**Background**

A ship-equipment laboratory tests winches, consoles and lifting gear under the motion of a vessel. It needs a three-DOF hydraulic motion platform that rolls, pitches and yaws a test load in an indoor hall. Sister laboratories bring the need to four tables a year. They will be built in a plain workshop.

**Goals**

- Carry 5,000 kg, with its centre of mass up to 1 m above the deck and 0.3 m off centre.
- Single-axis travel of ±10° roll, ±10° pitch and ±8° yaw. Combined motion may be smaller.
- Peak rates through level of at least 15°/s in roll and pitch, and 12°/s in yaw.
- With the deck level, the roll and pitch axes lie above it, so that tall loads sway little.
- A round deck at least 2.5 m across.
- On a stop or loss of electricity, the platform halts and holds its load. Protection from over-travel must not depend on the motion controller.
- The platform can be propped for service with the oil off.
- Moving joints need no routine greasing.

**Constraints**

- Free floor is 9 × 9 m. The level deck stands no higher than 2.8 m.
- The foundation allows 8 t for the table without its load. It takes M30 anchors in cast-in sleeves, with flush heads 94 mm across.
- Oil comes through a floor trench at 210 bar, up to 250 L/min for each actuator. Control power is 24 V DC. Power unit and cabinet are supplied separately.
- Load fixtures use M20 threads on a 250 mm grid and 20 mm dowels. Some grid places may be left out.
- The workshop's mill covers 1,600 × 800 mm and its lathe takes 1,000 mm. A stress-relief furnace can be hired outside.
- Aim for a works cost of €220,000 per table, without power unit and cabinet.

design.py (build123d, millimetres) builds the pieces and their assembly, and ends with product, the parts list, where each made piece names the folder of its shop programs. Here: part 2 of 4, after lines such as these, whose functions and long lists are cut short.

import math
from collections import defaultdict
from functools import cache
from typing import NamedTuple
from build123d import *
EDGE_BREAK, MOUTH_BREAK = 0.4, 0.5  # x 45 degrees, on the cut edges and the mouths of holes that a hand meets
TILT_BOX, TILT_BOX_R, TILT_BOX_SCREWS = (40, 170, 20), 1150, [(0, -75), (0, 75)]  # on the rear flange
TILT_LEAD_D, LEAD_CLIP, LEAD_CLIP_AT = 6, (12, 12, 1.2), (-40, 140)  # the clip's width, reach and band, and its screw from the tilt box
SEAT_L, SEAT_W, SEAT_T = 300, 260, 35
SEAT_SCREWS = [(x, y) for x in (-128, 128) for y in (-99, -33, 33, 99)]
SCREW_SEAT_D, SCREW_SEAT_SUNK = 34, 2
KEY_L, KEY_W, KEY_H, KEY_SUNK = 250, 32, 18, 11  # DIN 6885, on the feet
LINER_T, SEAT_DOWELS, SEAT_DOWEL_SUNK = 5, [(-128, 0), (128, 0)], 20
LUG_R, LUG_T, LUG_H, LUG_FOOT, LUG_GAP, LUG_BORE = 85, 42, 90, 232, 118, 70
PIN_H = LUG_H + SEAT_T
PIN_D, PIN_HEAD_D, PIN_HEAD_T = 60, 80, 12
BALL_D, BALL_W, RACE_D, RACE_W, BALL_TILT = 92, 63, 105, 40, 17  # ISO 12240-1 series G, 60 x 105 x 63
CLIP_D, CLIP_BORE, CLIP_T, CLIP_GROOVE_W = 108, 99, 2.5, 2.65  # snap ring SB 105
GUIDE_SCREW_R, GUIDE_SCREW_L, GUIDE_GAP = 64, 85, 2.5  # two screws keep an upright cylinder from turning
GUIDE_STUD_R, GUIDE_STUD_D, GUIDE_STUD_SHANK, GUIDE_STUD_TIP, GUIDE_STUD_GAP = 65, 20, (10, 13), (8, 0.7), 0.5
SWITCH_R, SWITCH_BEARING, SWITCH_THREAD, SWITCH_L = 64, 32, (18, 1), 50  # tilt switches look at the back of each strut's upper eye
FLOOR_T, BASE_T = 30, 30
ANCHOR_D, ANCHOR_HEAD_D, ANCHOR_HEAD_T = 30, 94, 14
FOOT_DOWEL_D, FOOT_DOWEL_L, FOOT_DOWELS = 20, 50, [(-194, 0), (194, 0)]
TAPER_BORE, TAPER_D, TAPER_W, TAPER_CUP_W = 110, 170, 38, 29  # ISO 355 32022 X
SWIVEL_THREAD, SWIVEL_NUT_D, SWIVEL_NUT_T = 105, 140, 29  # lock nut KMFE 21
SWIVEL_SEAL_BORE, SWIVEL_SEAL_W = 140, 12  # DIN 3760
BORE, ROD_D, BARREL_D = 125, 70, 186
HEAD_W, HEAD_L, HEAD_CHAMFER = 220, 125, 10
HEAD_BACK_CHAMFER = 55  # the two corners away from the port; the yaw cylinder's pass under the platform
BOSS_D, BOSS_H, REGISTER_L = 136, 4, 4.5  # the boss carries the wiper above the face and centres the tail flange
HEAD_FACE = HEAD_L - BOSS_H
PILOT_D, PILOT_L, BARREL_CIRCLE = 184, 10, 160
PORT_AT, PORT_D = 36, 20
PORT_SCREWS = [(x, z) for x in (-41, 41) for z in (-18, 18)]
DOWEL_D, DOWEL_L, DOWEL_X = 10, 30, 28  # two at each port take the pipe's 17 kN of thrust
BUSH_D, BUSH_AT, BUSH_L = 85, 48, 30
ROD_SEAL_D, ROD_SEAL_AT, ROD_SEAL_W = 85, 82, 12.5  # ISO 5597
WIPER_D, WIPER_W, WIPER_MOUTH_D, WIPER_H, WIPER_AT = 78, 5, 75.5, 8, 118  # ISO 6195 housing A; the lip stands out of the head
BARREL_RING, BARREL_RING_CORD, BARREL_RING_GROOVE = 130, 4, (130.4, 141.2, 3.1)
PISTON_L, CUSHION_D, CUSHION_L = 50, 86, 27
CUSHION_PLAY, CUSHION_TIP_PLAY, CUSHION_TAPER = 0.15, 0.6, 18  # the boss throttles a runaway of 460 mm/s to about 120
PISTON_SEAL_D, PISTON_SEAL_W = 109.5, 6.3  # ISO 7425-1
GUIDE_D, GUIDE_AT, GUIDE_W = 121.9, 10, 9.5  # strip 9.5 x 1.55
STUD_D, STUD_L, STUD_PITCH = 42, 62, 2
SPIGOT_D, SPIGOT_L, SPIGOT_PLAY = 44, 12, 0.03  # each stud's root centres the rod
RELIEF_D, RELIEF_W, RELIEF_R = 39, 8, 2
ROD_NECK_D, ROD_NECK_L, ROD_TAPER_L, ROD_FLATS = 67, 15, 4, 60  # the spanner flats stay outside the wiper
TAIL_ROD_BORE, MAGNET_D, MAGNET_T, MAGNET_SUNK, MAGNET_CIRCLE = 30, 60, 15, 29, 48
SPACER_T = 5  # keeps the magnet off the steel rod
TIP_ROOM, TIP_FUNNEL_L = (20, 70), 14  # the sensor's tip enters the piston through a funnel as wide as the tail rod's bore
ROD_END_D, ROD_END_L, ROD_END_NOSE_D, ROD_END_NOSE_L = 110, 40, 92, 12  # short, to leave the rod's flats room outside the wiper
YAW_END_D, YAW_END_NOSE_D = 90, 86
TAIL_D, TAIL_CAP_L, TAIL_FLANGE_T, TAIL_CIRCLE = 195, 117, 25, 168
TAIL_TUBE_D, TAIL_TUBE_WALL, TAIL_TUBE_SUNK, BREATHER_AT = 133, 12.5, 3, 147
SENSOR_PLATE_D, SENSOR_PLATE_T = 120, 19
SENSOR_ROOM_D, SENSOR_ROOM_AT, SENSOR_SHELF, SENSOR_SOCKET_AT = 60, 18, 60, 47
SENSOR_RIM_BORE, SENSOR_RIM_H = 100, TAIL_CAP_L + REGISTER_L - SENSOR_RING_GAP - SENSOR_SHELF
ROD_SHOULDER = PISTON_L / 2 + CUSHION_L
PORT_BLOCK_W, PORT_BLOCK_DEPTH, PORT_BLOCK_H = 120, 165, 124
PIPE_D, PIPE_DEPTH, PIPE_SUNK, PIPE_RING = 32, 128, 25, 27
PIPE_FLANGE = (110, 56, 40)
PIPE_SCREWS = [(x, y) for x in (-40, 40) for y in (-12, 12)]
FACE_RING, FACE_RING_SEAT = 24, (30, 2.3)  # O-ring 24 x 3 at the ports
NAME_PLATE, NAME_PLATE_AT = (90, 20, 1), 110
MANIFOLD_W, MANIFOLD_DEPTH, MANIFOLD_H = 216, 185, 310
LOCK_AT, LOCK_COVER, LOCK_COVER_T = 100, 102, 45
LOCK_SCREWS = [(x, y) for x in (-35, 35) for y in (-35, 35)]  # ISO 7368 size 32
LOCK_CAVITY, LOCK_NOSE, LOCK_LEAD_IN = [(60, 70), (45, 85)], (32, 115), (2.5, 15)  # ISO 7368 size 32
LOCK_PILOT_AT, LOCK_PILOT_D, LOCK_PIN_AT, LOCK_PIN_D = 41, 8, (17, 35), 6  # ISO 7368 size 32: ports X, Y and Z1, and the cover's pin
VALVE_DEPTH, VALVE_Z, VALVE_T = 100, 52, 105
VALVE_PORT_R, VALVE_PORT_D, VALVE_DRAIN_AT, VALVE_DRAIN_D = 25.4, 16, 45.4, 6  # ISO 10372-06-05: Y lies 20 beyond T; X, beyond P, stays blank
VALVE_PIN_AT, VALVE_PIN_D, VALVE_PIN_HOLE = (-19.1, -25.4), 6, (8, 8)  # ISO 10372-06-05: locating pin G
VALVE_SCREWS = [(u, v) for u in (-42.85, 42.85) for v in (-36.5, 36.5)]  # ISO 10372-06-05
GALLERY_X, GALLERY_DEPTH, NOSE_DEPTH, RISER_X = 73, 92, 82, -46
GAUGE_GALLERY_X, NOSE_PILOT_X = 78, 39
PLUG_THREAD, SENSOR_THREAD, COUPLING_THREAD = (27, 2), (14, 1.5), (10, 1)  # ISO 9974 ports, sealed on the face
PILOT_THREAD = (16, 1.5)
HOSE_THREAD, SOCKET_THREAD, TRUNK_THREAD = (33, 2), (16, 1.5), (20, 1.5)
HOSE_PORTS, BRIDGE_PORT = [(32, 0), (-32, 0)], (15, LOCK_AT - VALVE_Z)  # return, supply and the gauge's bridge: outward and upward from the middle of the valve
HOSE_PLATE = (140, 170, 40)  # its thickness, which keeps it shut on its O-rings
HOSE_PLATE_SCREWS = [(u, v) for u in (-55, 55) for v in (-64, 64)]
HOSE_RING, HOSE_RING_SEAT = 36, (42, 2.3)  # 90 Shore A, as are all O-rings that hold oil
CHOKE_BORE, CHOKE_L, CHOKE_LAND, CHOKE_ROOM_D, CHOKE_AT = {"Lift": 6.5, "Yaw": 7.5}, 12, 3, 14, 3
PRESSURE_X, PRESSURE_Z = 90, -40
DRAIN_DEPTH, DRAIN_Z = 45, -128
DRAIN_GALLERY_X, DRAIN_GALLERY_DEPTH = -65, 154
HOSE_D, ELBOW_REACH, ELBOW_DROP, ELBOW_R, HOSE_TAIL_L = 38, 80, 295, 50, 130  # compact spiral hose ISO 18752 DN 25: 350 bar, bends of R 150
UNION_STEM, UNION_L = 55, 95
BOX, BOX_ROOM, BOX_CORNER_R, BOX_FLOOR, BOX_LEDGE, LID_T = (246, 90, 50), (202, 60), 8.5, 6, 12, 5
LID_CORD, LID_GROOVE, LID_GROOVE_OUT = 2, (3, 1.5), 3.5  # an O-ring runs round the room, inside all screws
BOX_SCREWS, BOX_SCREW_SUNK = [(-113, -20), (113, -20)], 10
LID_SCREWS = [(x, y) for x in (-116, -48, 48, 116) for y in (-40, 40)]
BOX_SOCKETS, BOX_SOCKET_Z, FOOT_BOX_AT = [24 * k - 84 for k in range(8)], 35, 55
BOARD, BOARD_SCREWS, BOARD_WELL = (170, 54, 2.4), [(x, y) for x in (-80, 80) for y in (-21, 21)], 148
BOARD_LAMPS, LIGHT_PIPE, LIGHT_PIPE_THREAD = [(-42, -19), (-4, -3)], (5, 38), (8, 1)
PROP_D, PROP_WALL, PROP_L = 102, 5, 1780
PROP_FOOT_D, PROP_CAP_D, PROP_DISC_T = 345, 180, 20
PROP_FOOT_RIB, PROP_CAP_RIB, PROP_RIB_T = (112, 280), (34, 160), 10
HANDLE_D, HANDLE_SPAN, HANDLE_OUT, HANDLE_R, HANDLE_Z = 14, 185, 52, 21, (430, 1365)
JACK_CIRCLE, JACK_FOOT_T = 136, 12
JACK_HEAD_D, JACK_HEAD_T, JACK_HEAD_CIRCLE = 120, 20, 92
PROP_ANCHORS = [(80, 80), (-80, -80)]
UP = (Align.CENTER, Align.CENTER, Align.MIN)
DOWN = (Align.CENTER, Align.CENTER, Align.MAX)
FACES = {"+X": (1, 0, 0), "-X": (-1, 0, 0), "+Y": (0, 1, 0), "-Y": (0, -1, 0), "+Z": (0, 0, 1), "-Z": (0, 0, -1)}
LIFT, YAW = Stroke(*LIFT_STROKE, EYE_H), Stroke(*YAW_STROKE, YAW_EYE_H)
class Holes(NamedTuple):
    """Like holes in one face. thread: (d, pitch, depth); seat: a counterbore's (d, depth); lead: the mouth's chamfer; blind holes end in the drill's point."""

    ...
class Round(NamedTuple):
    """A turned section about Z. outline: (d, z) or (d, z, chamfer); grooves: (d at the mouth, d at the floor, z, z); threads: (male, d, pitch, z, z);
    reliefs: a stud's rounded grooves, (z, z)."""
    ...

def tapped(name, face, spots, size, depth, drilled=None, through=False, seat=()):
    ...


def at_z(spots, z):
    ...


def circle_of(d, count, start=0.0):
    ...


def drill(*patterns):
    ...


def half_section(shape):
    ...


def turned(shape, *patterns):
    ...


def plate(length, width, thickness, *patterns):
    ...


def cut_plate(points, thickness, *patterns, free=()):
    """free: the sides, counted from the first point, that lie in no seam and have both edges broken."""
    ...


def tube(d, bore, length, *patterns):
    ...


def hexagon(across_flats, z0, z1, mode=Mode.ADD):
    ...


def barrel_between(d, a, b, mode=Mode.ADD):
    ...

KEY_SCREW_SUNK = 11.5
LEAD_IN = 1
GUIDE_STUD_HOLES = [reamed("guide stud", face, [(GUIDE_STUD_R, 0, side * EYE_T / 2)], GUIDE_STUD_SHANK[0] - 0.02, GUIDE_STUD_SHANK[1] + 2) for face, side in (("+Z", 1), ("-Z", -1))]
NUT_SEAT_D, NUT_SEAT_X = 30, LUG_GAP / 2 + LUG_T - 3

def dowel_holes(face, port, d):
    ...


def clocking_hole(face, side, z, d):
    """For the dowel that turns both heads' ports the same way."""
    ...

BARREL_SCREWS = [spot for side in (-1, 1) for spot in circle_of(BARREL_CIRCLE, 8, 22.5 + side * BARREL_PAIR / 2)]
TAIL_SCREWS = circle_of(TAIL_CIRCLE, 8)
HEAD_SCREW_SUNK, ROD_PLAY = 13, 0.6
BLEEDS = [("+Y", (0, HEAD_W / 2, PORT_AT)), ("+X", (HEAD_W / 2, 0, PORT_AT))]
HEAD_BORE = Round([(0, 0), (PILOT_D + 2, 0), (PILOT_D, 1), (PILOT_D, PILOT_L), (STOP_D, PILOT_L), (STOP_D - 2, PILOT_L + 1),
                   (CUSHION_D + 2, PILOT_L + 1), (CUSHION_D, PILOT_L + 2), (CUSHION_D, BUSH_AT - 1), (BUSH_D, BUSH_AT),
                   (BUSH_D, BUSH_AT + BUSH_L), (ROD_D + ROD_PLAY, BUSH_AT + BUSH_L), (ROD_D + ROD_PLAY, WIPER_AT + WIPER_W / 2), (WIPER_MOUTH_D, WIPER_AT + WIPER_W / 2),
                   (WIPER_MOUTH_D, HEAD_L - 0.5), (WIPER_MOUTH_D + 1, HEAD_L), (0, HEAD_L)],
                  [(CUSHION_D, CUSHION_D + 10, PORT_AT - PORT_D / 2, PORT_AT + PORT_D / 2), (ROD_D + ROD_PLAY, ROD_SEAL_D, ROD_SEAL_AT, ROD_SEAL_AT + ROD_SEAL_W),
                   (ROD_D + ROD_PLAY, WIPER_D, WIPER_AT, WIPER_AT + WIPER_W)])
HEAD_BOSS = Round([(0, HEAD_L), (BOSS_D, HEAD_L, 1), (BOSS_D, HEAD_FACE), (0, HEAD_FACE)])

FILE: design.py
HEAD_HOLES = [
    Holes("barrel screws", "-Z", at_z(BARREL_SCREWS, PILOT_L), 14, 60),
    Holes("barrel screws", "+Z", at_z(BARREL_SCREWS, HEAD_FACE), 14, 60, seat=(20, HEAD_SCREW_SUNK)),
    tapped("tail flange screws", "+Z", at_z(TAIL_SCREWS, HEAD_FACE), 10, 24),
    Holes("oil port", "-Y", [(0, -HEAD_W / 2, PORT_AT)], PORT_D, 66, seat=FACE_RING_SEAT),
    tapped("port screws", "-Y", [(x, -HEAD_W / 2, PORT_AT + z) for x, z in PORT_SCREWS], 12, 21),
    dowel_holes("-Y", (0, -HEAD_W / 2, PORT_AT), DOWEL_D - 0.02),
    clocking_hole("-Z", -1, PILOT_L, DOWEL_D - 0.02),
    tapped("lifting eyes", "-Y", [(x, -HEAD_W / 2, PORT_AT) for x in (-85, 85)], 10, 20),
    *(tapped("bleed port", face, [spot], COUPLING_THREAD, 12, 64) for face, spot in BLEEDS),
]
BUSH_BORE = ROD_D + 0.25  # pressing it in and the rod's chrome leave 0.09 of play
BUSH = Round([(BUSH_BORE, 0, 1), (BUSH_D + 0.09, 0, 0.5), (BUSH_D + 0.09, BUSH_L - 3), (BUSH_D - 1, BUSH_L), (BUSH_BORE, BUSH_L, 0.5)])
ROD_RING, ROD_RING_GROOVE = 39, (39.4, 4, 8)  # on the tail spigot; it seals the hollow tail rod


def stud(shoulder, way):
    """Spigot, rounded relief and thread on a shoulder: the outline from the tip inward, the thread and the relief."""
    spigot, relief, tip = (shoulder + way * z for z in (SPIGOT_L, SPIGOT_L + RELIEF_W, STUD_L))
    outline = [(0, tip), (STUD_D, tip, 2), (STUD_D, spigot), (SPIGOT_D - SPIGOT_PLAY, spigot), (SPIGOT_D - SPIGOT_PLAY, shoulder)]
    return outline, (True, STUD_D, STUD_PITCH, *sorted((relief, tip))), tuple(sorted((spigot, relief)))


def piston_half(way):
    outline, thread, relief = stud(way * ROD_SHOULDER, way)
    boss = [(CUSHION_D - CUSHION_TIP_PLAY, way * ROD_SHOULDER, 0.5), (CUSHION_D - CUSHION_PLAY, way * (ROD_SHOULDER - CUSHION_TAPER)), (CUSHION_D - CUSHION_PLAY, way * PISTON_L / 2)]
    return outline + boss + [(BORE - 0.8, way * PISTON_L / 2, 1.5)], thread, relief


# Rod and rod end are drawn up to 200 kN (1,300 N m), above the stall force, and the tail rod to 80 kN; all with thread locker.
# The through rod is in three pieces, as the lathe is too short for one
TAIL_SIDE, ROD_SIDE, ROD_END_STUD = piston_half(-1), piston_half(1), stud(0, -1)
PISTON_END = ROD_SHOULDER + STUD_L
TIP_FUNNEL = [(0, TIP_FUNNEL_L - PISTON_END), (TIP_ROOM[0], TIP_FUNNEL_L - PISTON_END), (TAIL_ROD_BORE, -PISTON_END)]
PISTON = Round(TIP_FUNNEL + TAIL_SIDE[0][1:] + ROD_SIDE[0][::-1],
               [(BORE - 0.8, PISTON_SEAL_D, -PISTON_SEAL_W / 2, PISTON_SEAL_W / 2), (BORE - 0.8, GUIDE_D, GUIDE_AT, GUIDE_AT + GUIDE_W + 0.2),
                (BORE - 0.8, GUIDE_D, -GUIDE_AT - GUIDE_W - 0.2, -GUIDE_AT),
                (SPIGOT_D - SPIGOT_PLAY, ROD_RING_GROOVE[0], -ROD_SHOULDER - ROD_RING_GROOVE[2], -ROD_SHOULDER - ROD_RING_GROOVE[1])],
               [ROD_SIDE[1], TAIL_SIDE[1]], [ROD_SIDE[2], TAIL_SIDE[2]])
PISTON_HOLE = Holes("room for the sensor's tip", "-Z", [(0, 0, -PISTON_END)], *TIP_ROOM)
PISTON_SPANNER_HOLES = Holes("pin spanner", "+Z", at_z(circle_of(100, 4), PISTON_L / 2), 10, 12)
ROD_END, YAW_END = (Round(ROD_END_STUD[0] + [(d, 0, 2), (d, ROD_END_L - ROD_END_NOSE_L), (nose, ROD_END_L), (0, ROD_END_L)], [], [ROD_END_STUD[1]], [ROD_END_STUD[2]])
                    for d, nose in ((ROD_END_D, ROD_END_NOSE_D), (YAW_END_D, YAW_END_NOSE_D)))
ROD_END_HOLES, YAW_END_HOLES = ([Holes("hook spanner", face, [(side * d / 2, 0, 15)], 14, 14) for face, side in (("+X", 1), ("-X", -1))] for d in (ROD_END_D, YAW_END_D))
TAIL_CAP = Round([(0, 0), (TAIL_D, 0, 8), (TAIL_D, TAIL_CAP_L, 1), (BOSS_D, TAIL_CAP_L), (BOSS_D, TAIL_CAP_L + BOSS_H, 1), (SENSOR_PLATE_D, TAIL_CAP_L + BOSS_H, 0.3),
                  (SENSOR_PLATE_D, SENSOR_SHELF), (SENSOR_ROOM_D, SENSOR_SHELF), (SENSOR_ROOM_D, SENSOR_ROOM_AT), (0, SENSOR_ROOM_AT)])
TAIL_CAP_HOLES = [tapped("tail flange screws", "+Z", at_z(TAIL_SCREWS, TAIL_CAP_L), 10, 24),
                  tapped("sensor socket", "-Y", [(0, -TAIL_D / 2, SENSOR_SOCKET_AT)], SOCKET_THREAD, 18, 70, seat=(26, 2))]
REGISTER_D, TAIL_FLANGE_BORE = BOSS_D + 0.2, 100
TAIL_FLANGE = Round([(TAIL_FLANGE_BORE, REGISTER_L), (REGISTER_D, REGISTER_L), (REGISTER_D, 0, LEAD_IN / 2), (TAIL_D, 0, 1), (TAIL_D, TAIL_FLANGE_T, 2),
                     (TAIL_TUBE_D + 0.6, TAIL_FLANGE_T), (TAIL_TUBE_D + 0.6, TAIL_FLANGE_T - TAIL_TUBE_SUNK), (TAIL_FLANGE_BORE, TAIL_FLANGE_T - TAIL_TUBE_SUNK)])
TAIL_FLANGE_HOLES = Holes("tail flange screws", "-Z", at_z(TAIL_SCREWS, 0), 12, TAIL_FLANGE_T, through=True)
BREATHER_HOLE = tapped("breather", "-Y", [(0, -TAIL_TUBE_D / 2, BREATHER_AT)], COUPLING_THREAD, TAIL_TUBE_WALL + 1, through=True)
SENSOR_PLATE = Round([(0, 0), (SENSOR_PLATE_D - 0.1, 0, 1), (SENSOR_PLATE_D - 0.1, SENSOR_RIM_H, 0.5), (SENSOR_RIM_BORE, SENSOR_RIM_H, 1), (SENSOR_RIM_BORE, SENSOR_PLATE_T), (0, SENSOR_PLATE_T)])
SENSOR_PLATE_HOLE = tapped("position sensor", "+Z", [(0, 0, SENSOR_PLATE_T)], (18, 1.5), SENSOR_PLATE_T, through=True)
MAGNET_SCREWS, MAGNET_SCREW_HOLE = circle_of(MAGNET_CIRCLE, 2), 4.5
MAGNET_HOLES = tapped("magnet screws", "-Z", at_z(MAGNET_SCREWS, MAGNET_SUNK), 4, 8)
TAIL_ROD_SPANNER_HOLES = Holes("pin spanner", "-Z", at_z(circle_of(MAGNET_CIRCLE - 2, 4, 45), MAGNET_SUNK), 8, 10)
SOCKET_L, SOCKET_PILOT_L = STUD_L + 9, SPIGOT_L + 1
SOCKET = [(STUD_D, SOCKET_L), (STUD_D, SOCKET_PILOT_L + 1), (SPIGOT_D, SOCKET_PILOT_L), (SPIGOT_D, 2), (SPIGOT_D + 1.4, 0)]  # from its floor to its mouth


def barrel_shape(stroke):
    end = [(BORE, 5), (BORE + 2.6, 0), (PILOT_D - 0.06, 0, 1), (PILOT_D - 0.06, PILOT_L + 0.5), (BARREL_D, PILOT_L + 0.5)]
    return Round(end + [(p[0], stroke.barrel - p[1], *p[2:]) for p in end[::-1]])


def barrel_holes(stroke):
    ends = (("-Z", 1, 0), ("+Z", -1, stroke.barrel))
    return [tapped("head screws", face, at_z(BARREL_SCREWS, z), 12, 26) for face, _, z in ends] + [clocking_hole(*end, DOWEL_D + 0.02) for end in ends]


def rod_shape(stroke):
    top, socket = stroke.rod, [(0, SOCKET_L), *SOCKET]
    neck = [(ROD_D, top - ROD_NECK_L - ROD_TAPER_L), (ROD_NECK_D, top - ROD_NECK_L), (ROD_NECK_D, top, 0.5)]
    return Round(socket + [(ROD_D, 0, 1)] + neck + [(d, top - z) for d, z in socket[::-1]],
                 [(STUD_D, STUD_D + 0.6, SOCKET_L - 6, SOCKET_L), (STUD_D, STUD_D + 0.6, top - SOCKET_L, top - SOCKET_L + 6)],
                 [(False, STUD_D, STUD_PITCH, SOCKET_PILOT_L + 1, SOCKET_L - 6), (False, STUD_D, STUD_PITCH, top - SOCKET_L + 6, top - SOCKET_PILOT_L - 1)])


def tail_rod_shape(stroke):
    top = stroke.tail_rod
    return Round([(TAIL_ROD_BORE, MAGNET_SUNK), (MAGNET_D + 0.4, MAGNET_SUNK), (MAGNET_D + 0.4, 0, 0.5), (ROD_NECK_D, 0), (ROD_D, ROD_TAPER_L), (ROD_D, top, 1),
                  *((d, top - z) for d, z in SOCKET[::-1]), (TAIL_ROD_BORE, top - SOCKET_L)],
                 [(STUD_D, STUD_D + 0.6, top - SOCKET_L, top - SOCKET_L + 6)], [(False, STUD_D, STUD_PITCH, top - SOCKET_L + 6, top - SOCKET_PILOT_L - 1)])


def pipe_shape(stroke):
    return Round([(PORT_D, 0), (PIPE_D, 0, 0.5), (PIPE_D, stroke.pipe - 3), (PIPE_D - 2, stroke.pipe), (PORT_D, stroke.pipe)],
                 [(PIPE_D, PIPE_D - 4.6, stroke.pipe - 13, stroke.pipe - 9)])


def make_head():
    with BuildPart() as part:
        with BuildSketch() as outline:
            Rectangle(HEAD_W, HEAD_W)
            chamfer(outline.vertices().group_by(Axis.Y)[0], HEAD_CHAMFER)
            chamfer(outline.vertices().group_by(Axis.Y)[-1], HEAD_BACK_CHAMFER)
        extrude(amount=HEAD_FACE)
        chamfer(part.edges().filter_by(Plane.XY), EDGE_BREAK)
        revolve(half_section(HEAD_BOSS), Axis.Z)
        revolve(half_section(Round(HEAD_BORE.outline)), Axis.Z, mode=Mode.SUBTRACT)
        for _, floor, z0, z1 in HEAD_BORE.grooves:
            barrel_between(floor, (0, 0, z0), (0, 0, z1), Mode.SUBTRACT)
        with BuildSketch(Plane.XY.offset(PILOT_L)):
            Circle(BARREL_RING_GROOVE[1] / 2)
            Circle(BARREL_RING_GROOVE[0] / 2, mode=Mode.SUBTRACT)
        extrude(amount=BARREL_RING_GROOVE[2], mode=Mode.SUBTRACT)
        drill(*HEAD_HOLES)
    return part.part


def make_bush():
    return turned(BUSH)


def make_lift_barrel():
    return turned(barrel_shape(LIFT), *barrel_holes(LIFT))


def make_yaw_barrel():
    return turned(barrel_shape(YAW), *barrel_holes(YAW))


def make_piston():
    return turned(PISTON, PISTON_HOLE, PISTON_SPANNER_HOLES)


def rod_piece(stroke):
    with BuildPart() as part:
        revolve(half_section(rod_shape(stroke)), Axis.Z)
        with BuildSketch(Plane.XY.offset(stroke.rod)):
            Rectangle(ROD_D, ROD_D)
            Rectangle(ROD_FLATS, ROD_D, mode=Mode.SUBTRACT)
        extrude(amount=-ROD_NECK_L, mode=Mode.SUBTRACT)
    return part.part


def make_lift_rod():
    return rod_piece(LIFT)


def make_yaw_rod():
    return rod_piece(YAW)


def make_lift_tail_rod():
    return turned(tail_rod_shape(LIFT), MAGNET_HOLES, TAIL_ROD_SPANNER_HOLES)


def make_yaw_tail_rod():
    return turned(tail_rod_shape(YAW), MAGNET_HOLES, TAIL_ROD_SPANNER_HOLES)


def make_rod_end():
    return turned(ROD_END, *ROD_END_HOLES)


def make_yaw_rod_end():
    return turned(YAW_END, *YAW_END_HOLES)


def make_tail_cap():
    return turned(TAIL_CAP, *TAIL_CAP_HOLES)


def make_tail_flange():
    return turned(TAIL_FLANGE, TAIL_FLANGE_HOLES)


def make_lift_tail_tube():
    return tube(TAIL_TUBE_D, TAIL_TUBE_D - 2 * TAIL_TUBE_WALL, LIFT.tail_tube, BREATHER_HOLE)


def make_yaw_tail_tube():
    return tube(TAIL_TUBE_D, TAIL_TUBE_D - 2 * TAIL_TUBE_WALL, YAW.tail_tube, BREATHER_HOLE)


def make_sensor_plate():
    return turned(SENSOR_PLATE, SENSOR_PLATE_HOLE)


def magnet_ring(thickness):
    return tube(MAGNET_D, TAIL_ROD_BORE, thickness, Holes("screws", "+Z", at_z(MAGNET_SCREWS, thickness), MAGNET_SCREW_HOLE, thickness, through=True))


def make_magnet_spacer():
    return magnet_ring(SPACER_T)


def make_lift_pipe():
    return turned(pipe_shape(LIFT))


def make_yaw_pipe():
    return turned(pipe_shape(YAW))


def make_name_plate():
    return plate(*NAME_PLATE)


# ======== Manifold. Valve port B runs through the upper lock valve to the pipe, A through the lower one to the rear head.
# Both lock valves have the servo valve on their nose and the cylinder on their side port. One of the pilots X and Z1 comes from each,
# and a shuttle in the cover puts the higher on the poppet's back, so that a shut valve holds against the supply as well as the load.
def on_front(x, z):
    return (x, -MANIFOLD_DEPTH, z)


def on_side(side, u, v):
    """On the valve's side (-1) or the hoses' side (1), from the middle of the valve."""
    return (side * MANIFOLD_W / 2, -VALVE_DEPTH - u, VALVE_Z + v)


def on_end(end, x, depth):
    return (x, -depth, end * MANIFOLD_H / 2)


def on_flank(side, depth, z):
    return (side * MANIFOLD_W / 2, -depth, z)


def under_hoses(spots):
    """Spots on the hoses' side in the hose plate's own x and y; its x points at the cylinder."""
    return [(-u, v) for u, v in spots]


LOCK_PLACES = [Pos(0, LOCK_AT), Pos(0, -LOCK_AT) * Rot(0, 0, -90)]  # on the front; each cover has X on its +y, Y on its -y and Z1 on its -x


def under_locks(*spots):
    return [on_front(at.X, at.Y) for at in ((place * Pos(spot)).position for place in LOCK_PLACES for spot in spots)]


LOCK_SPOTS, LOCK_PILOTS = under_locks((0, 0)), [(0, LOCK_PILOT_AT), (0, -LOCK_PILOT_AT), (-LOCK_PILOT_AT, 0)]
GALLERIES = [  # closed by plugs
    tapped("gallery B", "+Z", [on_end(1, -GALLERY_X, GALLERY_DEPTH)], PLUG_THREAD, 18, 83),
    tapped("gallery to gauge B", "+Z", [on_end(1, GAUGE_GALLERY_X, VALVE_DEPTH)], PLUG_THREAD, 18, 200),
    tapped("gallery A", "-Z", [on_end(-1, -GALLERY_X, GALLERY_DEPTH)], PLUG_THREAD, 18, 186),
    tapped("gallery to the rear head", "-Z", [on_end(-1, 0, PIPE_DEPTH)], PLUG_THREAD, 18, 160),
    tapped("drain gallery", "-Z", [on_end(-1, DRAIN_GALLERY_X, DRAIN_GALLERY_DEPTH)], PLUG_THREAD, 18, 208),
]
CROSS_GALLERIES = [  # closed by flush plugs, as are the pilot ways
    tapped("galleries to the noses", "-X", [on_flank(-1, NOSE_DEPTH, z) for z in (LOCK_AT + 8, -LOCK_AT)], PLUG_THREAD, 18, MANIFOLD_W / 2),
]
PILOT_WAYS = [
    tapped("upper pilot Z1 and lower pilot X", "+Y", [(-side * NOSE_PILOT_X, 0, side * LOCK_AT) for side in (1, -1)], PILOT_THREAD, 14, 109),
    tapped("lower pilot X to the nose", "+X", [on_flank(1, NOSE_DEPTH, 2 - LOCK_AT)], PILOT_THREAD, 14, 98),
    tapped("way to gauge A", "-X", [on_flank(-1, PIPE_DEPTH, PRESSURE_Z)], PILOT_THREAD, 14, 104),
    tapped("lower pilot Y", "-Z", [on_end(-1, RISER_X, 122)], PILOT_THREAD, 14, 60),
    tapped("lower pilot Y to the drain", "+Y", [(RISER_X, 0, DRAIN_Z)], PILOT_THREAD, 14, 120),
    tapped("drain gallery to the lower pilot Y", "-X", [on_flank(-1, DRAIN_GALLERY_DEPTH - 4, -LOCK_AT)], PILOT_THREAD, 14, 66),
    tapped("way to the drain port", "-X", [on_flank(-1, DRAIN_DEPTH, DRAIN_Z + 2)], PILOT_THREAD, 14, 120),
]
PRESSURE_PORTS = [
    tapped("gauge B", "-Y", [on_front(PRESSURE_X, PRESSURE_Z)], SENSOR_THREAD, 15, 85),
    tapped("gauge A", "-Y", [on_front(-PRESSURE_X, PRESSURE_Z)], SENSOR_THREAD, 15, 58),
    tapped("gauge before the lock", "+Z", [on_end(1, 0, NOSE_DEPTH - 4)], SENSOR_THREAD, 15, 42),
]
TEST_PORT = tapped("test point", "-Y", [on_front(0, 0)], COUPLING_THREAD, 12, 48)
DRAIN_PORT = tapped("drain port", "+X", [on_flank(1, DRAIN_DEPTH, DRAIN_Z)], SENSOR_THREAD, 15, 100)
BLOCK_DOWELS = dowel_holes("+Y", (0, 0, 0), DOWEL_D + 0.03)
MANIFOLD_HOLES = [
    *GALLERIES, *CROSS_GALLERIES, *PILOT_WAYS, *PRESSURE_PORTS, TEST_PORT, DRAIN_PORT,
    Holes("pilot ports X, Y and Z1", "-Y", under_locks(*LOCK_PILOTS), LOCK_PILOT_D, 77),
    Holes("lock cover pins", "-Y", under_locks(LOCK_PIN_AT), LOCK_PIN_D, 8),
    tapped("lock cover screws", "-Y", under_locks(*LOCK_SCREWS), 16, 26),
    Holes("manifold screws", "-Y", [on_front(x, z) for x, z in PORT_SCREWS], 14, 95, seat=(20, 13)),
    Holes("manifold screws", "+Y", [(x, 0, z) for x, z in PORT_SCREWS], 14, 95),
    Holes("rear head port", "+Y", [(0, 0, 0)], PORT_D, PIPE_DEPTH),
    Holes("valve ports P and T", "-X", [on_side(-1, u, 0) for u in (VALVE_PORT_R, -VALVE_PORT_R)], VALVE_PORT_D, 120),
    Holes("valve ports A and B", "-X", [on_side(-1, 0, v) for v in (VALVE_PORT_R, -VALVE_PORT_R)], VALVE_PORT_D, 36),
    Holes("valve port Y", "-X", [on_side(-1, VALVE_DRAIN_AT, 0)], VALVE_DRAIN_D, 44),
    Holes("valve pin G", "-X", [on_side(-1, *VALVE_PIN_AT)], *VALVE_PIN_HOLE),
    tapped("valve screws", "-X", [on_side(-1, u, v) for u, v in VALVE_SCREWS], 10, 18),
    Holes("supply and return", "+X", [on_side(1, u, v) for u, v in HOSE_PORTS], PORT_D, 125),
    Holes("bridge from the upper lock", "+X", [on_side(1, BRIDGE_PORT[0] + 10, BRIDGE_PORT[1])], 10, 82),
    Holes("bridge to gauge B", "+X", [on_side(1, BRIDGE_PORT[0] - 10, BRIDGE_PORT[1])], 10, 32),
    tapped("hose plate screws", "+X", [on_side(1, u, v) for u, v in HOSE_PLATE_SCREWS], 10, 18),
    Holes("pipe port", "+Z", [on_end(1, 0, PIPE_DEPTH)], PORT_D, 28),
    tapped("pipe flange screws", "+Z", [on_end(1, x, PIPE_DEPTH + y) for x, y in PIPE_SCREWS], 10, 18),
]
PIPE_SOCKET = (PIPE_D + 0.1, PIPE_SUNK + 2)
PORT_BLOCK_HOLES = [
    BLOCK_DOWELS,
    Holes("block screws", "-Y", [(x, -PORT_BLOCK_DEPTH, z) for x, z in PORT_SCREWS], 14, 85, seat=(20, 13)),
    Holes("block screws", "+Y", [(x, 0, z) for x, z in PORT_SCREWS], 14, 85),
    Holes("front head port", "+Y", [(0, 0, 0)], PORT_D, PIPE_DEPTH + 6),
    Holes("pipe socket", "-Z", [(0, -PIPE_DEPTH, -PORT_BLOCK_H / 2)], PORT_D, PORT_BLOCK_H / 2 + 3, seat=PIPE_SOCKET, lead=1.5),
]
PIPE_FLANGE_HOLES = [
    Holes("flange screws", "+Z", at_z(PIPE_SCREWS, PIPE_FLANGE[2]), 11, PIPE_FLANGE[2], through=True),
    Holes("pipe socket", "+Z", [(0, 0, PIPE_FLANGE[2])], PORT_D, PIPE_FLANGE[2], seat=(PIPE_D + 0.3, PIPE_FLANGE[2] - PIPE_SUNK), through=True),
    Holes("O-ring seat", "-Z", [(0, 0, 0)], *FACE_RING_SEAT, through=True),
]
HOSE_PLATE_HOLES = [
    Holes("plate screws", "+Z", at_z(HOSE_PLATE_SCREWS, HOSE_PLATE[2]), 11, HOSE_PLATE[2], through=True),
    tapped("hose ports", "+Z", at_z(under_hoses(HOSE_PORTS), HOSE_PLATE[2]), HOSE_THREAD, HOSE_PLATE[2], through=True),
    Holes("O-ring seats", "-Z", at_z(under_hoses(HOSE_PORTS + [BRIDGE_PORT]), 0), *HOSE_RING_SEAT, through=True),
]


def lock_cavity():
    """Its two bores, each with a lead-in for the cartridge's seal, and the inlet at its nose."""
    (length, angle), outline, mouth = LOCK_LEAD_IN, [(0, 0)], 0
    for d, floor in LOCK_CAVITY:
        outline += [(d + 2 * length * math.tan(math.radians(angle)), -mouth), (d, -mouth - length), (d, -floor)]
        mouth = floor
    return Round(outline + [(LOCK_NOSE[0], -mouth), (LOCK_NOSE[0], -LOCK_NOSE[1]), (0, -LOCK_NOSE[1])])


def make_manifold():
    with BuildPart() as part:
        Box(MANIFOLD_W, MANIFOLD_DEPTH, MANIFOLD_H, align=(Align.CENTER, Align.MAX, Align.CENTER))
        chamfer(part.edges(), EDGE_BREAK)
        with Locations(*(Plane(spot, z_dir=FACES["-Y"]) for spot in LOCK_SPOTS)):
            add(turned(lock_cavity()), mode=Mode.SUBTRACT)
        drill(*MANIFOLD_HOLES, BLOCK_DOWELS)
    return part.part


def make_port_block():
    with BuildPart() as part:
        Box(PORT_BLOCK_W, PORT_BLOCK_DEPTH, PORT_BLOCK_H, align=(Align.CENTER, Align.MAX, Align.CENTER))
        drill(*PORT_BLOCK_HOLES)
    return part.part


def make_pipe_flange():
    return plate(*PIPE_FLANGE, *PIPE_FLANGE_HOLES)


def make_hose_plate():
    return plate(*HOSE_PLATE, *HOSE_PLATE_HOLES)


CHOKE_SPANNER_HOLES = Holes("pin spanner", "+Z", at_z(circle_of(23, 2), CHOKE_L), 4, 6)


def choke_shape(kind):
    bore, d = CHOKE_BORE[kind], HOSE_THREAD[0]
    return Round([(bore, 0), (d, 0, 1), (d, CHOKE_L, 1), (CHOKE_ROOM_D, CHOKE_L), (CHOKE_ROOM_D, CHOKE_LAND), (bore, CHOKE_LAND)],
                 [], [(True, *HOSE_THREAD, 0, CHOKE_L)])


def make_lift_choke():
    return turned(choke_shape("Lift"), CHOKE_SPANNER_HOLES)


def make_yaw_choke():
    return turned(choke_shape("Yaw"), CHOKE_SPANNER_HOLES)


# ======== Junction box
BOX_END_WALL, BOX_WALL = (BOX[0] - BOX_ROOM[0]) / 2, (BOX[1] - BOX_ROOM[1]) / 2
LID_RING = (BOX_ROOM[0] + 2 * LID_GROOVE_OUT, BOX_ROOM[1] + 2 * LID_GROOVE_OUT, BOX_CORNER_R + LID_GROOVE_OUT)  # along the middle of its groove
BOX_SOCKET_HOLES = tapped("lead sockets", "+Y", [(x, BOX[1] / 2, BOX_SOCKET_Z) for x in BOX_SOCKETS], SOCKET_THREAD, BOX_WALL, through=True)
BOX_TRUNK_HOLE = tapped("trunk socket", "+X", [(BOX[0] / 2, 0, BOX_SOCKET_Z)], TRUNK_THREAD, BOX_END_WALL, through=True)
BOX_SCREW_HOLES = Holes("box screws", "+Z", at_z(BOX_SCREWS, BOX[2]), 5.5, BOX[2], seat=(10, BOX_SCREW_SUNK), through=True)
BOX_HOLES = [
    tapped("board screws", "+Z", at_z(BOARD_SCREWS, BOX_LEDGE), 3, 7.5),
    tapped("lid screws", "+Z", at_z(LID_SCREWS, BOX[2]), 4, 10),
    BOX_SOCKET_HOLES, BOX_TRUNK_HOLE,
]
LID_HOLES = Holes("lid screws", "+Z", at_z(LID_SCREWS, LID_T), 4.5, LID_T, through=True)
LIGHT_PIPE_HOLES = tapped("light pipes", "+Z", at_z(BOARD_LAMPS, LID_T), LIGHT_PIPE_THREAD, LID_T, through=True)

def make_junction_box():
    with BuildPart() as part:
        Box(*BOX, align=UP)
        with BuildSketch(Plane.XY.offset(BOX[2])):
            RectangleRounded(*BOX_ROOM, BOX_CORNER_R)
        extrude(amount=BOX_LEDGE - BOX[2], mode=Mode.SUBTRACT)
        with BuildSketch(Plane.XY.offset(BOX_LEDGE)):
            RectangleRounded(BOARD_WELL, BOX_ROOM[1] - 2, BOX_CORNER_R)
        extrude(amount=BOX_FLOOR - BOX_LEDGE, mode=Mode.SUBTRACT)
        with BuildSketch(Plane.XY.offset(BOX[2])):
            for grow, mode in ((LID_GROOVE[0], Mode.ADD), (-LID_GROOVE[0], Mode.SUBTRACT)):
                RectangleRounded(LID_RING[0] + grow, LID_RING[1] + grow, LID_RING[2] + grow / 2, mode=mode)
        extrude(amount=-LID_GROOVE[1], mode=Mode.SUBTRACT)
        drill(BOX_SCREW_HOLES, *BOX_HOLES)
    return part.part


def make_box_lid():
    return plate(BOX[0], BOX[1], LID_T, LID_HOLES, LIGHT_PIPE_HOLES)


def make_terminal_board():
    return plate(*BOARD, Holes("board screws", "+Z", at_z(BOARD_SCREWS, BOARD[2]), 3.2, BOARD[2], through=True))


# ======== Parking prop
JACK_SCREWS, JACK_HEAD_SCREWS = circle_of(JACK_CIRCLE, 4, 45), circle_of(JACK_HEAD_CIRCLE, 4, 45)
PROP_FOOT_HOLES = Holes("anchors", "+Z", at_z(PROP_ANCHORS, PROP_DISC_T), ANCHOR_D + 3, PROP_DISC_T, through=True)
PROP_CAP_HOLES = tapped("jack screws", "+Z", at_z(JACK_SCREWS, PROP_DISC_T), 10, PROP_DISC_T, through=True)
PROP_VENT_D = 30


def make_prop_tube():
    return tube(PROP_D, PROP_D - 2 * PROP_WALL, PROP_L)


def make_prop_foot():
    with BuildPart() as part:
        add(tube(PROP_FOOT_D, PROP_VENT_D, PROP_DISC_T, PROP_FOOT_HOLES))
        chamfer(part.edges().filter_by(GeomType.CIRCLE).group_by(SortBy.RADIUS)[-1], EDGE_BREAK)
    return part.part


def make_prop_cap():
    return tube(PROP_CAP_D, PROP_VENT_D, PROP_DISC_T, PROP_CAP_HOLES)


def prop_rib(width, height, land=8):
    return cut_plate([(0, 0), (width, 0), (width, land), (land, height), (0, height)], PROP_RIB_T)


def make_prop_foot_rib():
    return prop_rib(*PROP_FOOT_RIB)


def make_prop_cap_rib():
    return prop_rib(*PROP_CAP_RIB)


def make_handle():
    with BuildPart() as part:
        with BuildLine() as path:
            FilletPolyline((0, -HANDLE_SPAN / 2), (HANDLE_OUT, -HANDLE_SPAN / 2), (HANDLE_OUT, HANDLE_SPAN / 2), (0, HANDLE_SPAN / 2), radius=HANDLE_R)
        with BuildSketch(Plane((0, -HANDLE_SPAN / 2, 0), z_dir=(1, 0, 0))):
            Circle(HANDLE_D / 2)
        sweep(path=path.line)
    return part.part


# ======== Bought parts
SCREW_HEADS = {3: (5.5, 2.5), 4: (7, 3), 5: (8.5, 4), 10: (16, 8), 12: (18, 10), 16: (24, 14), 20: (30, 17)}


def make_screw(d, length):
    """ISO 4762."""
    head, key = SCREW_HEADS[d]
    with BuildPart() as part:
        revolve(half_section(Round([(0, -length), (d, -length, 0.6 if d > 4 else 0.4), (d, 0), (head, 0), (head, d, d / 10), (0, d)])), Axis.Z)
        hexagon(key, 0.45 * d, d, Mode.SUBTRACT)
    return part.part


def make_dowel(d, length):
    """ISO 2338."""
    return turned(Round([(0, 0), (d, 0, d / 20), (d, length, d / 20), (0, length)]))


def make_nut(d, across_flats, height):
    with BuildPart() as part:
        hexagon(across_flats, 0, height)
        revolve(half_section(Round([(d, 0), (1.2 * across_flats, 0, 0.1 * across_flats), (1.2 * across_flats, height, 0.1 * across_flats), (d, height)])), Axis.Z, mode=Mode.INTERSECT)
    return part.part


def make_guide_screw():
    """Its brass tip is z = 0."""
    with BuildPart() as part:
        revolve(half_section(Round([(0, 0), (8.5, 0, 1.5), (8.5, 3), (12, 4.5), (12, GUIDE_SCREW_L, 0.8), (0, GUIDE_SCREW_L)])), Axis.Z)
        hexagon(6, GUIDE_SCREW_L - 8, GUIDE_SCREW_L, Mode.SUBTRACT)
    return part.part


def make_tilt_switch():
    """Its sensing face is z = 0."""
    return turned(Round([(0, 0), (SWITCH_THREAD[0], 0, 1), (SWITCH_THREAD[0], SWITCH_L, 1), (9, SWITCH_L), (7, SWITCH_L + 4), (0, SWITCH_L + 4)]))


TILT_PLUGS, TILT_PLUG_H = [(0, 18 * k - 54) for k in range(7)], 42


def make_tilt_box():
    with BuildPart() as part:
        with BuildSketch():
            RectangleRounded(*TILT_BOX[:2], 5)
        extrude(amount=TILT_BOX[2])
        with Locations(*at_z(TILT_PLUGS, TILT_BOX[2])):
            Cylinder(7, TILT_PLUG_H, align=UP)
        drill(Holes("screws", "+Z", at_z(TILT_BOX_SCREWS, TILT_BOX[2]), 5.5, TILT_BOX[2], seat=(10, 10), through=True))
    return part.part


def make_o_ring(bore, cord):
    with BuildPart() as part:
        Torus((bore + cord) / 2, cord / 2)
    return part.part


def make_lid_ring():
    with BuildPart() as part:
        with BuildSketch(mode=Mode.PRIVATE) as groove:
            RectangleRounded(*LID_RING)
        with BuildSketch(Plane(groove.wire() @ 0, z_dir=groove.wire() % 0)):
            Circle(LID_CORD / 2)
        sweep(path=groove.wire())
    return part.part


def make_lead_clip():
    """Its screw is on the origin; the lead runs along x."""
    width, reach, band = LEAD_CLIP
    with BuildPart() as part:
        with BuildSketch(Plane.YZ):
            with Locations((-width / 2, 0)):
                Rectangle(reach + width / 2, band, align=Align.MIN)
            with Locations((reach, TILT_LEAD_D / 2 + band)):
                Circle(TILT_LEAD_D / 2 + band)
                Circle(TILT_LEAD_D / 2, mode=Mode.SUBTRACT)
        extrude(amount=width / 2, both=True)
        drill(Holes("screw", "+Z", [(0, 0, band)], 5.5, band, through=True))
    return part.part


def make_anchor():
    with BuildPart() as part:
        revolve(half_section(Round([(0, 0), (ANCHOR_D, 0), (ANCHOR_D, FLOOR_T - ANCHOR_HEAD_T), (ANCHOR_HEAD_D, FLOOR_T - ANCHOR_HEAD_T), (ANCHOR_HEAD_D, FLOOR_T, 1), (0, FLOOR_T)])), Axis.Z)
        hexagon(19, FLOOR_T - 12, FLOOR_T, Mode.SUBTRACT)
    return part.part


def make_key():
    with BuildPart() as part:
        with BuildSketch():
            SlotOverall(KEY_L, KEY_W)
        extrude(amount=KEY_H)
        drill(Holes("holding screw", "+Z", [(0, 0, KEY_H)], 11, KEY_H, seat=(18, KEY_SCREW_SUNK), through=True))
    return part.part


def make_bearing_ball():
    with BuildPart() as part:
        Sphere(BALL_D / 2)
        Box(BALL_D, BALL_D, BALL_W, mode=Mode.INTERSECT)
        Hole(PIN_D / 2)
    return part.part


def make_bearing_race():
    with BuildPart() as part:
        Cylinder(RACE_D / 2, RACE_W)
        chamfer(part.edges().filter_by(GeomType.CIRCLE), 1)
        Sphere(BALL_D / 2 + 0.05, mode=Mode.SUBTRACT)
    return part.part


def make_circlip():
    with BuildPart() as part:
        with BuildSketch():
            Circle(CLIP_D / 2)
            Circle(CLIP_BORE / 2, mode=Mode.SUBTRACT)
            Rectangle(CLIP_D, 24, align=(Align.MIN, Align.CENTER), mode=Mode.SUBTRACT)
        extrude(amount=CLIP_T)
    return part.part


def make_taper_cone():
    """Inner ring with its rollers; its back is z = 0."""
    return turned(Round([(TAPER_BORE, 0, 2), (132, 0), (132, 5), (163, 5), (151, TAPER_W - 3), (124, TAPER_W - 3), (124, TAPER_W), (TAPER_BORE, TAPER_W, 1)]))


def make_taper_cup():
    front = TAPER_W - TAPER_CUP_W
    return turned(Round([(163.1 - 0.4 * (front - 5), front), (TAPER_D, front, 0.5), (TAPER_D, TAPER_W, 2), (151.1 - 0.4 * 3, TAPER_W)]))


def make_lock_nut():
    with BuildPart() as part:
        revolve(half_section(Round([(SWIVEL_THREAD, 0), (SWIVEL_NUT_D, 0, 1), (SWIVEL_NUT_D, SWIVEL_NUT_T, 6), (SWIVEL_THREAD, SWIVEL_NUT_T)])), Axis.Z)
        with PolarLocations(SWIVEL_NUT_D / 2, 4):
            Box(10, 12, SWIVEL_NUT_T, align=UP, mode=Mode.SUBTRACT)
    return part.part


def lip_seal(rod, groove, width):
    """A U-section ring, open toward -z, whose lips are drawn into rod and groove."""
    mid, wall = (rod + groove) / 2, (groove - rod) / 4
    return turned(Round([(rod - 0.4 * wall, 0), (mid - wall / 2, 0), (mid, width / 2), (mid + wall / 2, 0), (groove + 0.6, 0), (groove, width / 2), (groove, width), (rod + 0.2, width), (rod + 0.2, width / 2)]))


def make_swivel_seal():
    return lip_seal(SWIVEL_SEAL_BORE, TAPER_D, SWIVEL_SEAL_W)


def make_rod_seal():
    return lip_seal(ROD_D, ROD_SEAL_D, ROD_SEAL_W - 1)


def make_wiper():
    """Its foot is drawn into the groove, and its standing lip into the rod."""
    foot, neck = WIPER_W - 0.2, WIPER_MOUTH_D - 0.5
    return turned(Round([(ROD_D + 1.5, 0), (WIPER_D + 0.6, 0), (WIPER_D + 0.6, foot), (neck, foot), (neck, WIPER_H - 1), (ROD_D + 1, WIPER_H),
                         (ROD_D - 0.8, WIPER_H), (ROD_D + 1.5, foot)]))


def make_piston_seal():
    return tube(BORE + 1.6, PISTON_SEAL_D, PISTON_SEAL_W - 1.3)


def make_guide_strip():
    with BuildPart() as part:
        with BuildSketch():
            Circle(BORE / 2 - 0.03)
            Circle(GUIDE_D / 2, mode=Mode.SUBTRACT)
            Rectangle(BORE, 3, align=(Align.MIN, Align.CENTER), mode=Mode.SUBTRACT)
        extrude(amount=GUIDE_W)
    return part.part


def make_ring_magnet():
    return magnet_ring(MAGNET_T)


SENSOR_HEAD_L, SENSOR_NULL, SENSOR_DEAD = 40, 30, 60  # it reads from 30 off its flange to 60 short of its tip


def position_sensor(stroke):
    with BuildPart() as part:
        hexagon(46, -10, 0)
        barrel_between(46, (0, 0, -SENSOR_HEAD_L), (0, 0, -10))
        barrel_between(18, (0, 0, 0), (0, 0, SENSOR_PLATE_T))
        barrel_between(10, (0, 0, 0), (0, 0, stroke.sensor + SENSOR_NULL + SENSOR_DEAD))
    return part.part


def fitting(thread, stud, across_flats, hex_h):
    """The screwed end of a fitting: stud below z = 0, hexagon above."""
    barrel_between(thread[0], (0, 0, -stud), (0, 0, 0))
    hexagon(across_flats, 0, hex_h)


FLUSH_PLUG_L = 10.5


def make_plug():
    with BuildPart() as part:
        revolve(half_section(Round([(0, -14), (PLUG_THREAD[0], -14, 1), (PLUG_THREAD[0], 0), (32, 0), (32, 4, 1), (0, 4)])), Axis.Z)
        hexagon(12, -6, 4, Mode.SUBTRACT)
    return part.part


def make_flush_plug(thread, key):
    """It lies half a millimetre under the face, which is z = 0."""
    with BuildPart() as part:
        revolve(half_section(Round([(0, -FLUSH_PLUG_L), (thread[0], -FLUSH_PLUG_L, 1), (thread[0], -0.5, 0.5), (0, -0.5)])), Axis.Z)
        hexagon(key, -6.5, 0, Mode.SUBTRACT)
    return part.part


def make_bleed_screw():
    with BuildPart() as part:
        fitting(COUPLING_THREAD, 9, 14, 6)
        revolve(half_section(Round([(0, 6), (7, 6), (7, 11), (9, 12), (7, 16), (0, 16)])), Axis.Z)
    return part.part


def make_test_coupling():
    with BuildPart() as part:
        fitting(COUPLING_THREAD, 9, 17, 9)
        revolve(half_section(Round([(0, 9), (14, 9), (14, 15), (20, 15, 1), (20, 37, 2), (0, 37)])), Axis.Z)
    return part.part


def make_breather():
    with BuildPart() as part:
        fitting(COUPLING_THREAD, 9, 17, 6)
        revolve(half_section(Round([(0, 6), (15, 6), (12, 13), (0, 13)])), Axis.Z)
    return part.part


PRESSURE_L, PLUG_DROP = 48, 60


def make_pressure_sensor():
    with BuildPart() as part:
        fitting(SENSOR_THREAD, 12, 27, 12)
        barrel_between(26, (0, 0, 12), (0, 0, PRESSURE_L))
    return part.part


def make_pressure_plug():
    with BuildPart() as part:
        Box(28, 34, 28, align=UP)
        barrel_between(18, (0, 0, 14), (0, -PLUG_DROP, 14))
    return part.part


SOCKET_OUT, SOCKET_STUD = 48, 12


def socket(thread, across_flats, plug_d, length):
    with BuildPart() as part:
        fitting(thread, SOCKET_STUD, across_flats, 5)
        revolve(half_section(Round([(0, 5), (plug_d, 5), (plug_d, 0.4 * length), (plug_d - 2, 0.4 * length), (plug_d - 2, 0.8 * length), (plug_d - 5, length), (0, length)])), Axis.Z)
    return part.part


def make_lead_socket():
    return socket(SOCKET_THREAD, 18, 16, SOCKET_OUT)


def make_trunk_socket():
    return socket(TRUNK_THREAD, 25, 26, SOCKET_OUT + 22)


def make_blanking_plug():
    with BuildPart() as part:
        fitting(SOCKET_THREAD, SOCKET_STUD, 18, 5)
    return part.part


def make_light_pipe():
    with BuildPart() as part:
        fitting(LIGHT_PIPE_THREAD, LID_T, 13, 4)
        Cylinder(LIGHT_PIPE[0] / 2, LIGHT_PIPE[1], align=DOWN)
    return part.part


LOCK_PLUG = (LOCK_COVER / 2 + 16, 0, LOCK_COVER_T / 2)


def make_lock_valve():
    with BuildPart() as part:
        with BuildSketch():
            RectangleRounded(LOCK_COVER, LOCK_COVER, 5)
        extrude(amount=LOCK_COVER_T)
        chamfer(part.edges().group_by(Axis.Z)[-1], 2)
        (wide, shoulder), (narrow, nose) = LOCK_CAVITY
        revolve(half_section(Round([(0, 0), (wide - 0.06, 0), (wide - 0.06, -34), (narrow - 0.06, -34), (narrow - 0.06, 1 - nose, 1), (30, 1 - nose), (30, -42), (0, -42)])), Axis.Z)
        barrel_between(22, (-wide / 2, 0, 15 - shoulder), (wide / 2, 0, 15 - shoulder), Mode.SUBTRACT)
        barrel_between(22, (0, -wide / 2, 15 - shoulder), (0, wide / 2, 15 - shoulder), Mode.SUBTRACT)
        barrel_between(16, (0, 0, LOCK_COVER_T / 2), LOCK_PLUG)
        hexagon(14, LOCK_COVER_T, LOCK_COVER_T + 5)
        barrel_between(LOCK_PIN_D - 1, (*LOCK_PIN_AT, 0), (*LOCK_PIN_AT, -5))
        drill(Holes("screws", "+Z", at_z(LOCK_SCREWS, LOCK_COVER_T), 17.5, LOCK_COVER_T, seat=(26, 17), through=True),
              Holes("pilot ports", "-Z", at_z(LOCK_PILOTS, 0), LOCK_PILOT_D, 10))
    return part.part


VALVE_BOX_Y, PILOT_H = -150, 72


def make_servo_valve():
    """Main stage with its end cap and electronics, and the pilot valve on top; y runs along the cylinder."""
    with BuildPart() as part:
        Box(108, 124, VALVE_T, align=UP)
        chamfer(part.edges().filter_by(Axis.Z), 4)
        with Locations((0, 82, 72)):
            Box(64, 40, 62)
        with Locations((0, VALVE_BOX_Y / 2 - 31, 72)):
            Box(72, -VALVE_BOX_Y - 62, 62)
        with Locations((0, 0, VALVE_T)):
            Box(58, 84, 38, align=UP)
        with BuildSketch(Plane.XY.offset(VALVE_T + 38)):
            RectangleRounded(52, 60, 16)
        extrude(amount=PILOT_H - 38)
        with Locations((54, 0, 24)):
            Box(2, 56, 30)
        for y in (-45, -15, 15, 45):
            barrel_between(18, (0, y, 72), (59, y, 72))
            barrel_between(8, (55, y, 72), (59, y, 72), Mode.SUBTRACT)
        barrel_between(28, (0, -50, VALVE_T + 19), (0, 50, VALVE_T + 19))
        barrel_between(20, (0, 0, VALVE_T + 55), (0, -70, VALVE_T + 55))
        barrel_between(22, (0, -130, 72), (0, -130, VALVE_T + 20))
        barrel_between(26, (-20, -100, 72), (-20, VALVE_BOX_Y - 45, 72))
        barrel_between(VALVE_PIN_D, (*VALVE_PIN_AT, 0), (*VALVE_PIN_AT, -6))
        drill(Holes("screws", "+Z", at_z(VALVE_SCREWS, VALVE_T), 11, VALVE_T, through=True),
              Holes("ports", "-Z", at_z(circle_of(2 * VALVE_PORT_R, 4), 0), VALVE_PORT_D, 12),
              Holes("pilot drain", "-Z", [(VALVE_DRAIN_AT, 0, 0)], VALVE_DRAIN_D, 12))
    return part.part


def hose_end(points, radius, thread, stud, across_flats, d, ferrule, collar=0):
    """A screwed tube along the points, with the hose's ferrule on its last straight, and a collar so far from its end."""
    last, way = Vector(points[-1]), (Vector(points[-1]) - Vector(points[-2])).normalized()
    with BuildPart() as part:
        with BuildLine() as path:
            FilletPolyline(*points, radius=radius) if len(points) > 2 else Line(*points)
        with BuildSketch():
            Circle(d / 2)
        sweep(path=path.line)
        fitting(thread, stud, across_flats, 0.5 * d)
        barrel_between(d * 1.2, last - way * ferrule, last)
        if collar:
            barrel_between(d * 1.35, last - way * collar, last - way * (collar - 14))
    return part.part


def leaning(stem, length, lean):
    return [(0, 0, 0), (0, 0, stem), (-length * math.sin(math.radians(lean)), 0, stem + length * math.cos(math.radians(lean)))]


ELBOW = [(0, 0, 0), (0, 0, ELBOW_REACH), (0, -ELBOW_DROP, ELBOW_REACH)]
HOSE_TAIL = [(0, 0, 0), (0, 0, HOSE_TAIL_L)]
FOOT_UNION, FLOOR_UNION = leaning(UNION_STEM, UNION_L, 20), leaning(UNION_STEM, UNION_L, 60)
DRAIN_ELBOW, DRAIN_UNION = [(0, 0, 0), (0, 0, 36), (0, -60, 36)], [(0, 0, 0), (0, 0, 60)]


def make_hose_elbow():
    return hose_end(ELBOW, ELBOW_R, HOSE_THREAD, 18, 41, 38, 130, 205)


def make_hose_tail():
    return hose_end(HOSE_TAIL, 0, HOSE_THREAD, 18, 41, 38, 85)


def make_foot_union():
    return hose_end(FOOT_UNION, 40, HOSE_THREAD, FLOOR_T, 41, 38, 70)


def make_floor_union():
    return hose_end(FLOOR_UNION, 40, HOSE_THREAD, FLOOR_T, 41, 38, 70)


def make_drain_elbow():
    return hose_end(DRAIN_ELBOW, 18, SENSOR_THREAD, 12, 19, 15, 32)


def make_drain_union():
    return hose_end(DRAIN_UNION, 0, SENSOR_THREAD, FLOOR_T, 19, 15, 32)


def make_jack():
    with BuildPart() as part:
        revolve(half_section(Round([(0, 0), (160, 0), (160, JACK_FOOT_T, 2), (100, JACK_FOOT_T), (94, 105), (68, 135), (62, 240 - JACK_HEAD_T), (JACK_HEAD_D, 240 - JACK_HEAD_T), (JACK_HEAD_D, 240, 2), (0, 240)])), Axis.Z)
        barrel_between(46, (0, 0, 75), (-72, 0, 75))
        drill(Holes("screws", "+Z", at_z(JACK_SCREWS, JACK_FOOT_T), 11, JACK_FOOT_T, through=True),
              Holes("flange screws", "+Z", at_z(JACK_HEAD_SCREWS, 240), 14, JACK_HEAD_T, through=True))
    return part.part


# ======== Assembly: each function places its copies and notes their bodies, joins and order
places, bodies, joins, order = defaultdict(list), defaultdict(list), [], []
joints, loops, followers, stops, drives, cables, flows, mounted, beside = [], [], [], [], [], [], [], [], []
STRUT_SPIN = round(math.degrees(GUIDE_STUD_GAP / GUIDE_STUD_R), 1)
FLIP, ALONG_X, UPRIGHT = Rot(0, 180, 0), Location(Plane.YZ), Location(Plane.XZ)


def frame(origin, z_dir, x_dir):
    z, x = Vector(z_dir).normalized(), Vector(x_dir)
    return Location(Plane(Vector(origin), x - z * x.dot(z), z))


def point(place, at=(0, 0, 0)):
    return [round(v, 4) for v in (place * Pos(at)).position]


def heading(place, way=(0, 0, 1)):
    return [round(v, 6) for v in ((place * Pos(way)).position - place.position).normalized()]


def on_face(place, face, spot):
    return place * Location(Plane(spot, z_dir=FACES[face]))


def fit(steps, body, piece, spots, way=(0, 0, 1), travel=60, weld=(), **words):
    """Puts copies of a piece in one step; way is where they come from, in the piece's own axes."""
    many, copies = isinstance(spots, list), []
    for spot in spots if many else [spots]:
        places[piece].append(spot)
        copies.append(f"{piece}-{len(places[piece])}")
    bodies[body] += copies
    joins.extend([copy, other, "weld"] for copy in copies for other in weld)  # MAG fillets; butt seams and the eyes' feet are bevelled by hand and welded through
    steps.append({"put": copies, **(words or {"from": heading(places[piece][-1], way), "travel": travel})})
    return copies if many else copies[0]


def add_group(steps, name, group, place, way=(0, 0, 1), travel=300):
    steps += [{"group": name, "steps": group}, {"put": [f"@{name}"], "from": heading(place, way), "travel": travel}]


def screws(steps, body, d, length, place, spots, z):
    return fit(steps, body, f"Screw M{d}x{length}", [place * Pos(x, y, z) for x, y in spots], travel=length + 5)


def floor_plate(piece, place, anchors):
    # It lies on the floor
    mounted.append(fit(order, "frame", piece, place))
    fit(order, "frame", "Anchor", [place * Pos(x, y) for x, y in anchors])
    return mounted[-1]


def dowel_foot(floor, spots, plates):
    for (x, y), plate_copy in zip(spots, plates):
        joins.append([fit(order, "frame", "Foot dowel", floor * Pos(x, y, (FLOOR_T + BASE_T - FOOT_DOWEL_L) / 2)), plate_copy, "press"])


def clevis(steps, body, piece, pin):
    """A clevis keyed to a foot's pad. pin: x along the pin toward its head, the pad toward -z."""
    seat = pin * Pos(0, 0, -PIN_H)
    fit(steps, body, "Key", seat * Pos(0, 0, -KEY_SUNK))
    screws(steps, body, 10, 20, seat, [(0, 0)], KEY_H - KEY_SUNK - KEY_SCREW_SUNK)
    fit(steps, body, piece, seat)
    screws(steps, body, 20, 60, seat, SEAT_SCREWS, SEAT_T - SCREW_SEAT_SUNK)


def lined_clevis(steps, body, piece, liner, pin, pad_copy):
    """A clevis on its liner, aligned and then dowelled to the pad."""
    seat = pin * Pos(0, 0, -PIN_H)
    fit(steps, body, liner, seat * Pos(0, 0, -LINER_T))
    fit(steps, body, piece, seat)
    screws(steps, body, 20, 60, seat, SEAT_SCREWS, SEAT_T - SCREW_SEAT_SUNK)
    for x, y in SEAT_DOWELS:
        joins.append([fit(steps, body, "Seat dowel", seat * Pos(x, y, -LINER_T - SEAT_DOWEL_SUNK), travel=70), pad_copy, "press"])


def sleeve(steps, body, pin):
    """It goes into the near lug from between the lugs, before the eye."""
    fit(steps, body, "Sleeve", pin * ALONG_X, (0, 0, -1), LUG_T + 2)


def in_lugs(body, piece, nut, pin, at, tip):
    """A screw or switch in each lug, its tip so far from the middle, with its lock nut. Gives their places."""
    spots = [on_face(pin, face, (side * tip, *at)) for face, side in (("+X", 1), ("-X", -1))]
    for spot in spots:
        fit(order, body, piece, spot, travel=NUT_SEAT_X - tip + 5)
        fit(order, body, nut, spot * Pos(0, 0, NUT_SEAT_X - tip), travel=25)
    return spots


def eye(steps, body, piece, end, stem):
    """An eye welded to its stem. end: at the pin, z along the leg."""
    return fit(steps, body, piece, end * ALONG_X, (0, -1, 0), weld=[stem])


def toward_tips(end, pin):
    """Turns a strut's end so that its guide studs lie on the side toward the tips of the lugs."""
    return end * Rot(0, 0, 180 * (Vector(heading(end, (0, 1, 0))).dot(Vector(heading(pin))) < 0))


def strut_eye(steps, body, end, stem):
    copy = eye(steps, body, "Strut eye", end, stem)
    for holes in GUIDE_STUD_HOLES:
        joins.append([fit(steps, body, "Guide stud", on_face(end * ALONG_X, holes.face, holes.spots[0]), travel=20), copy, "press"])
    return copy
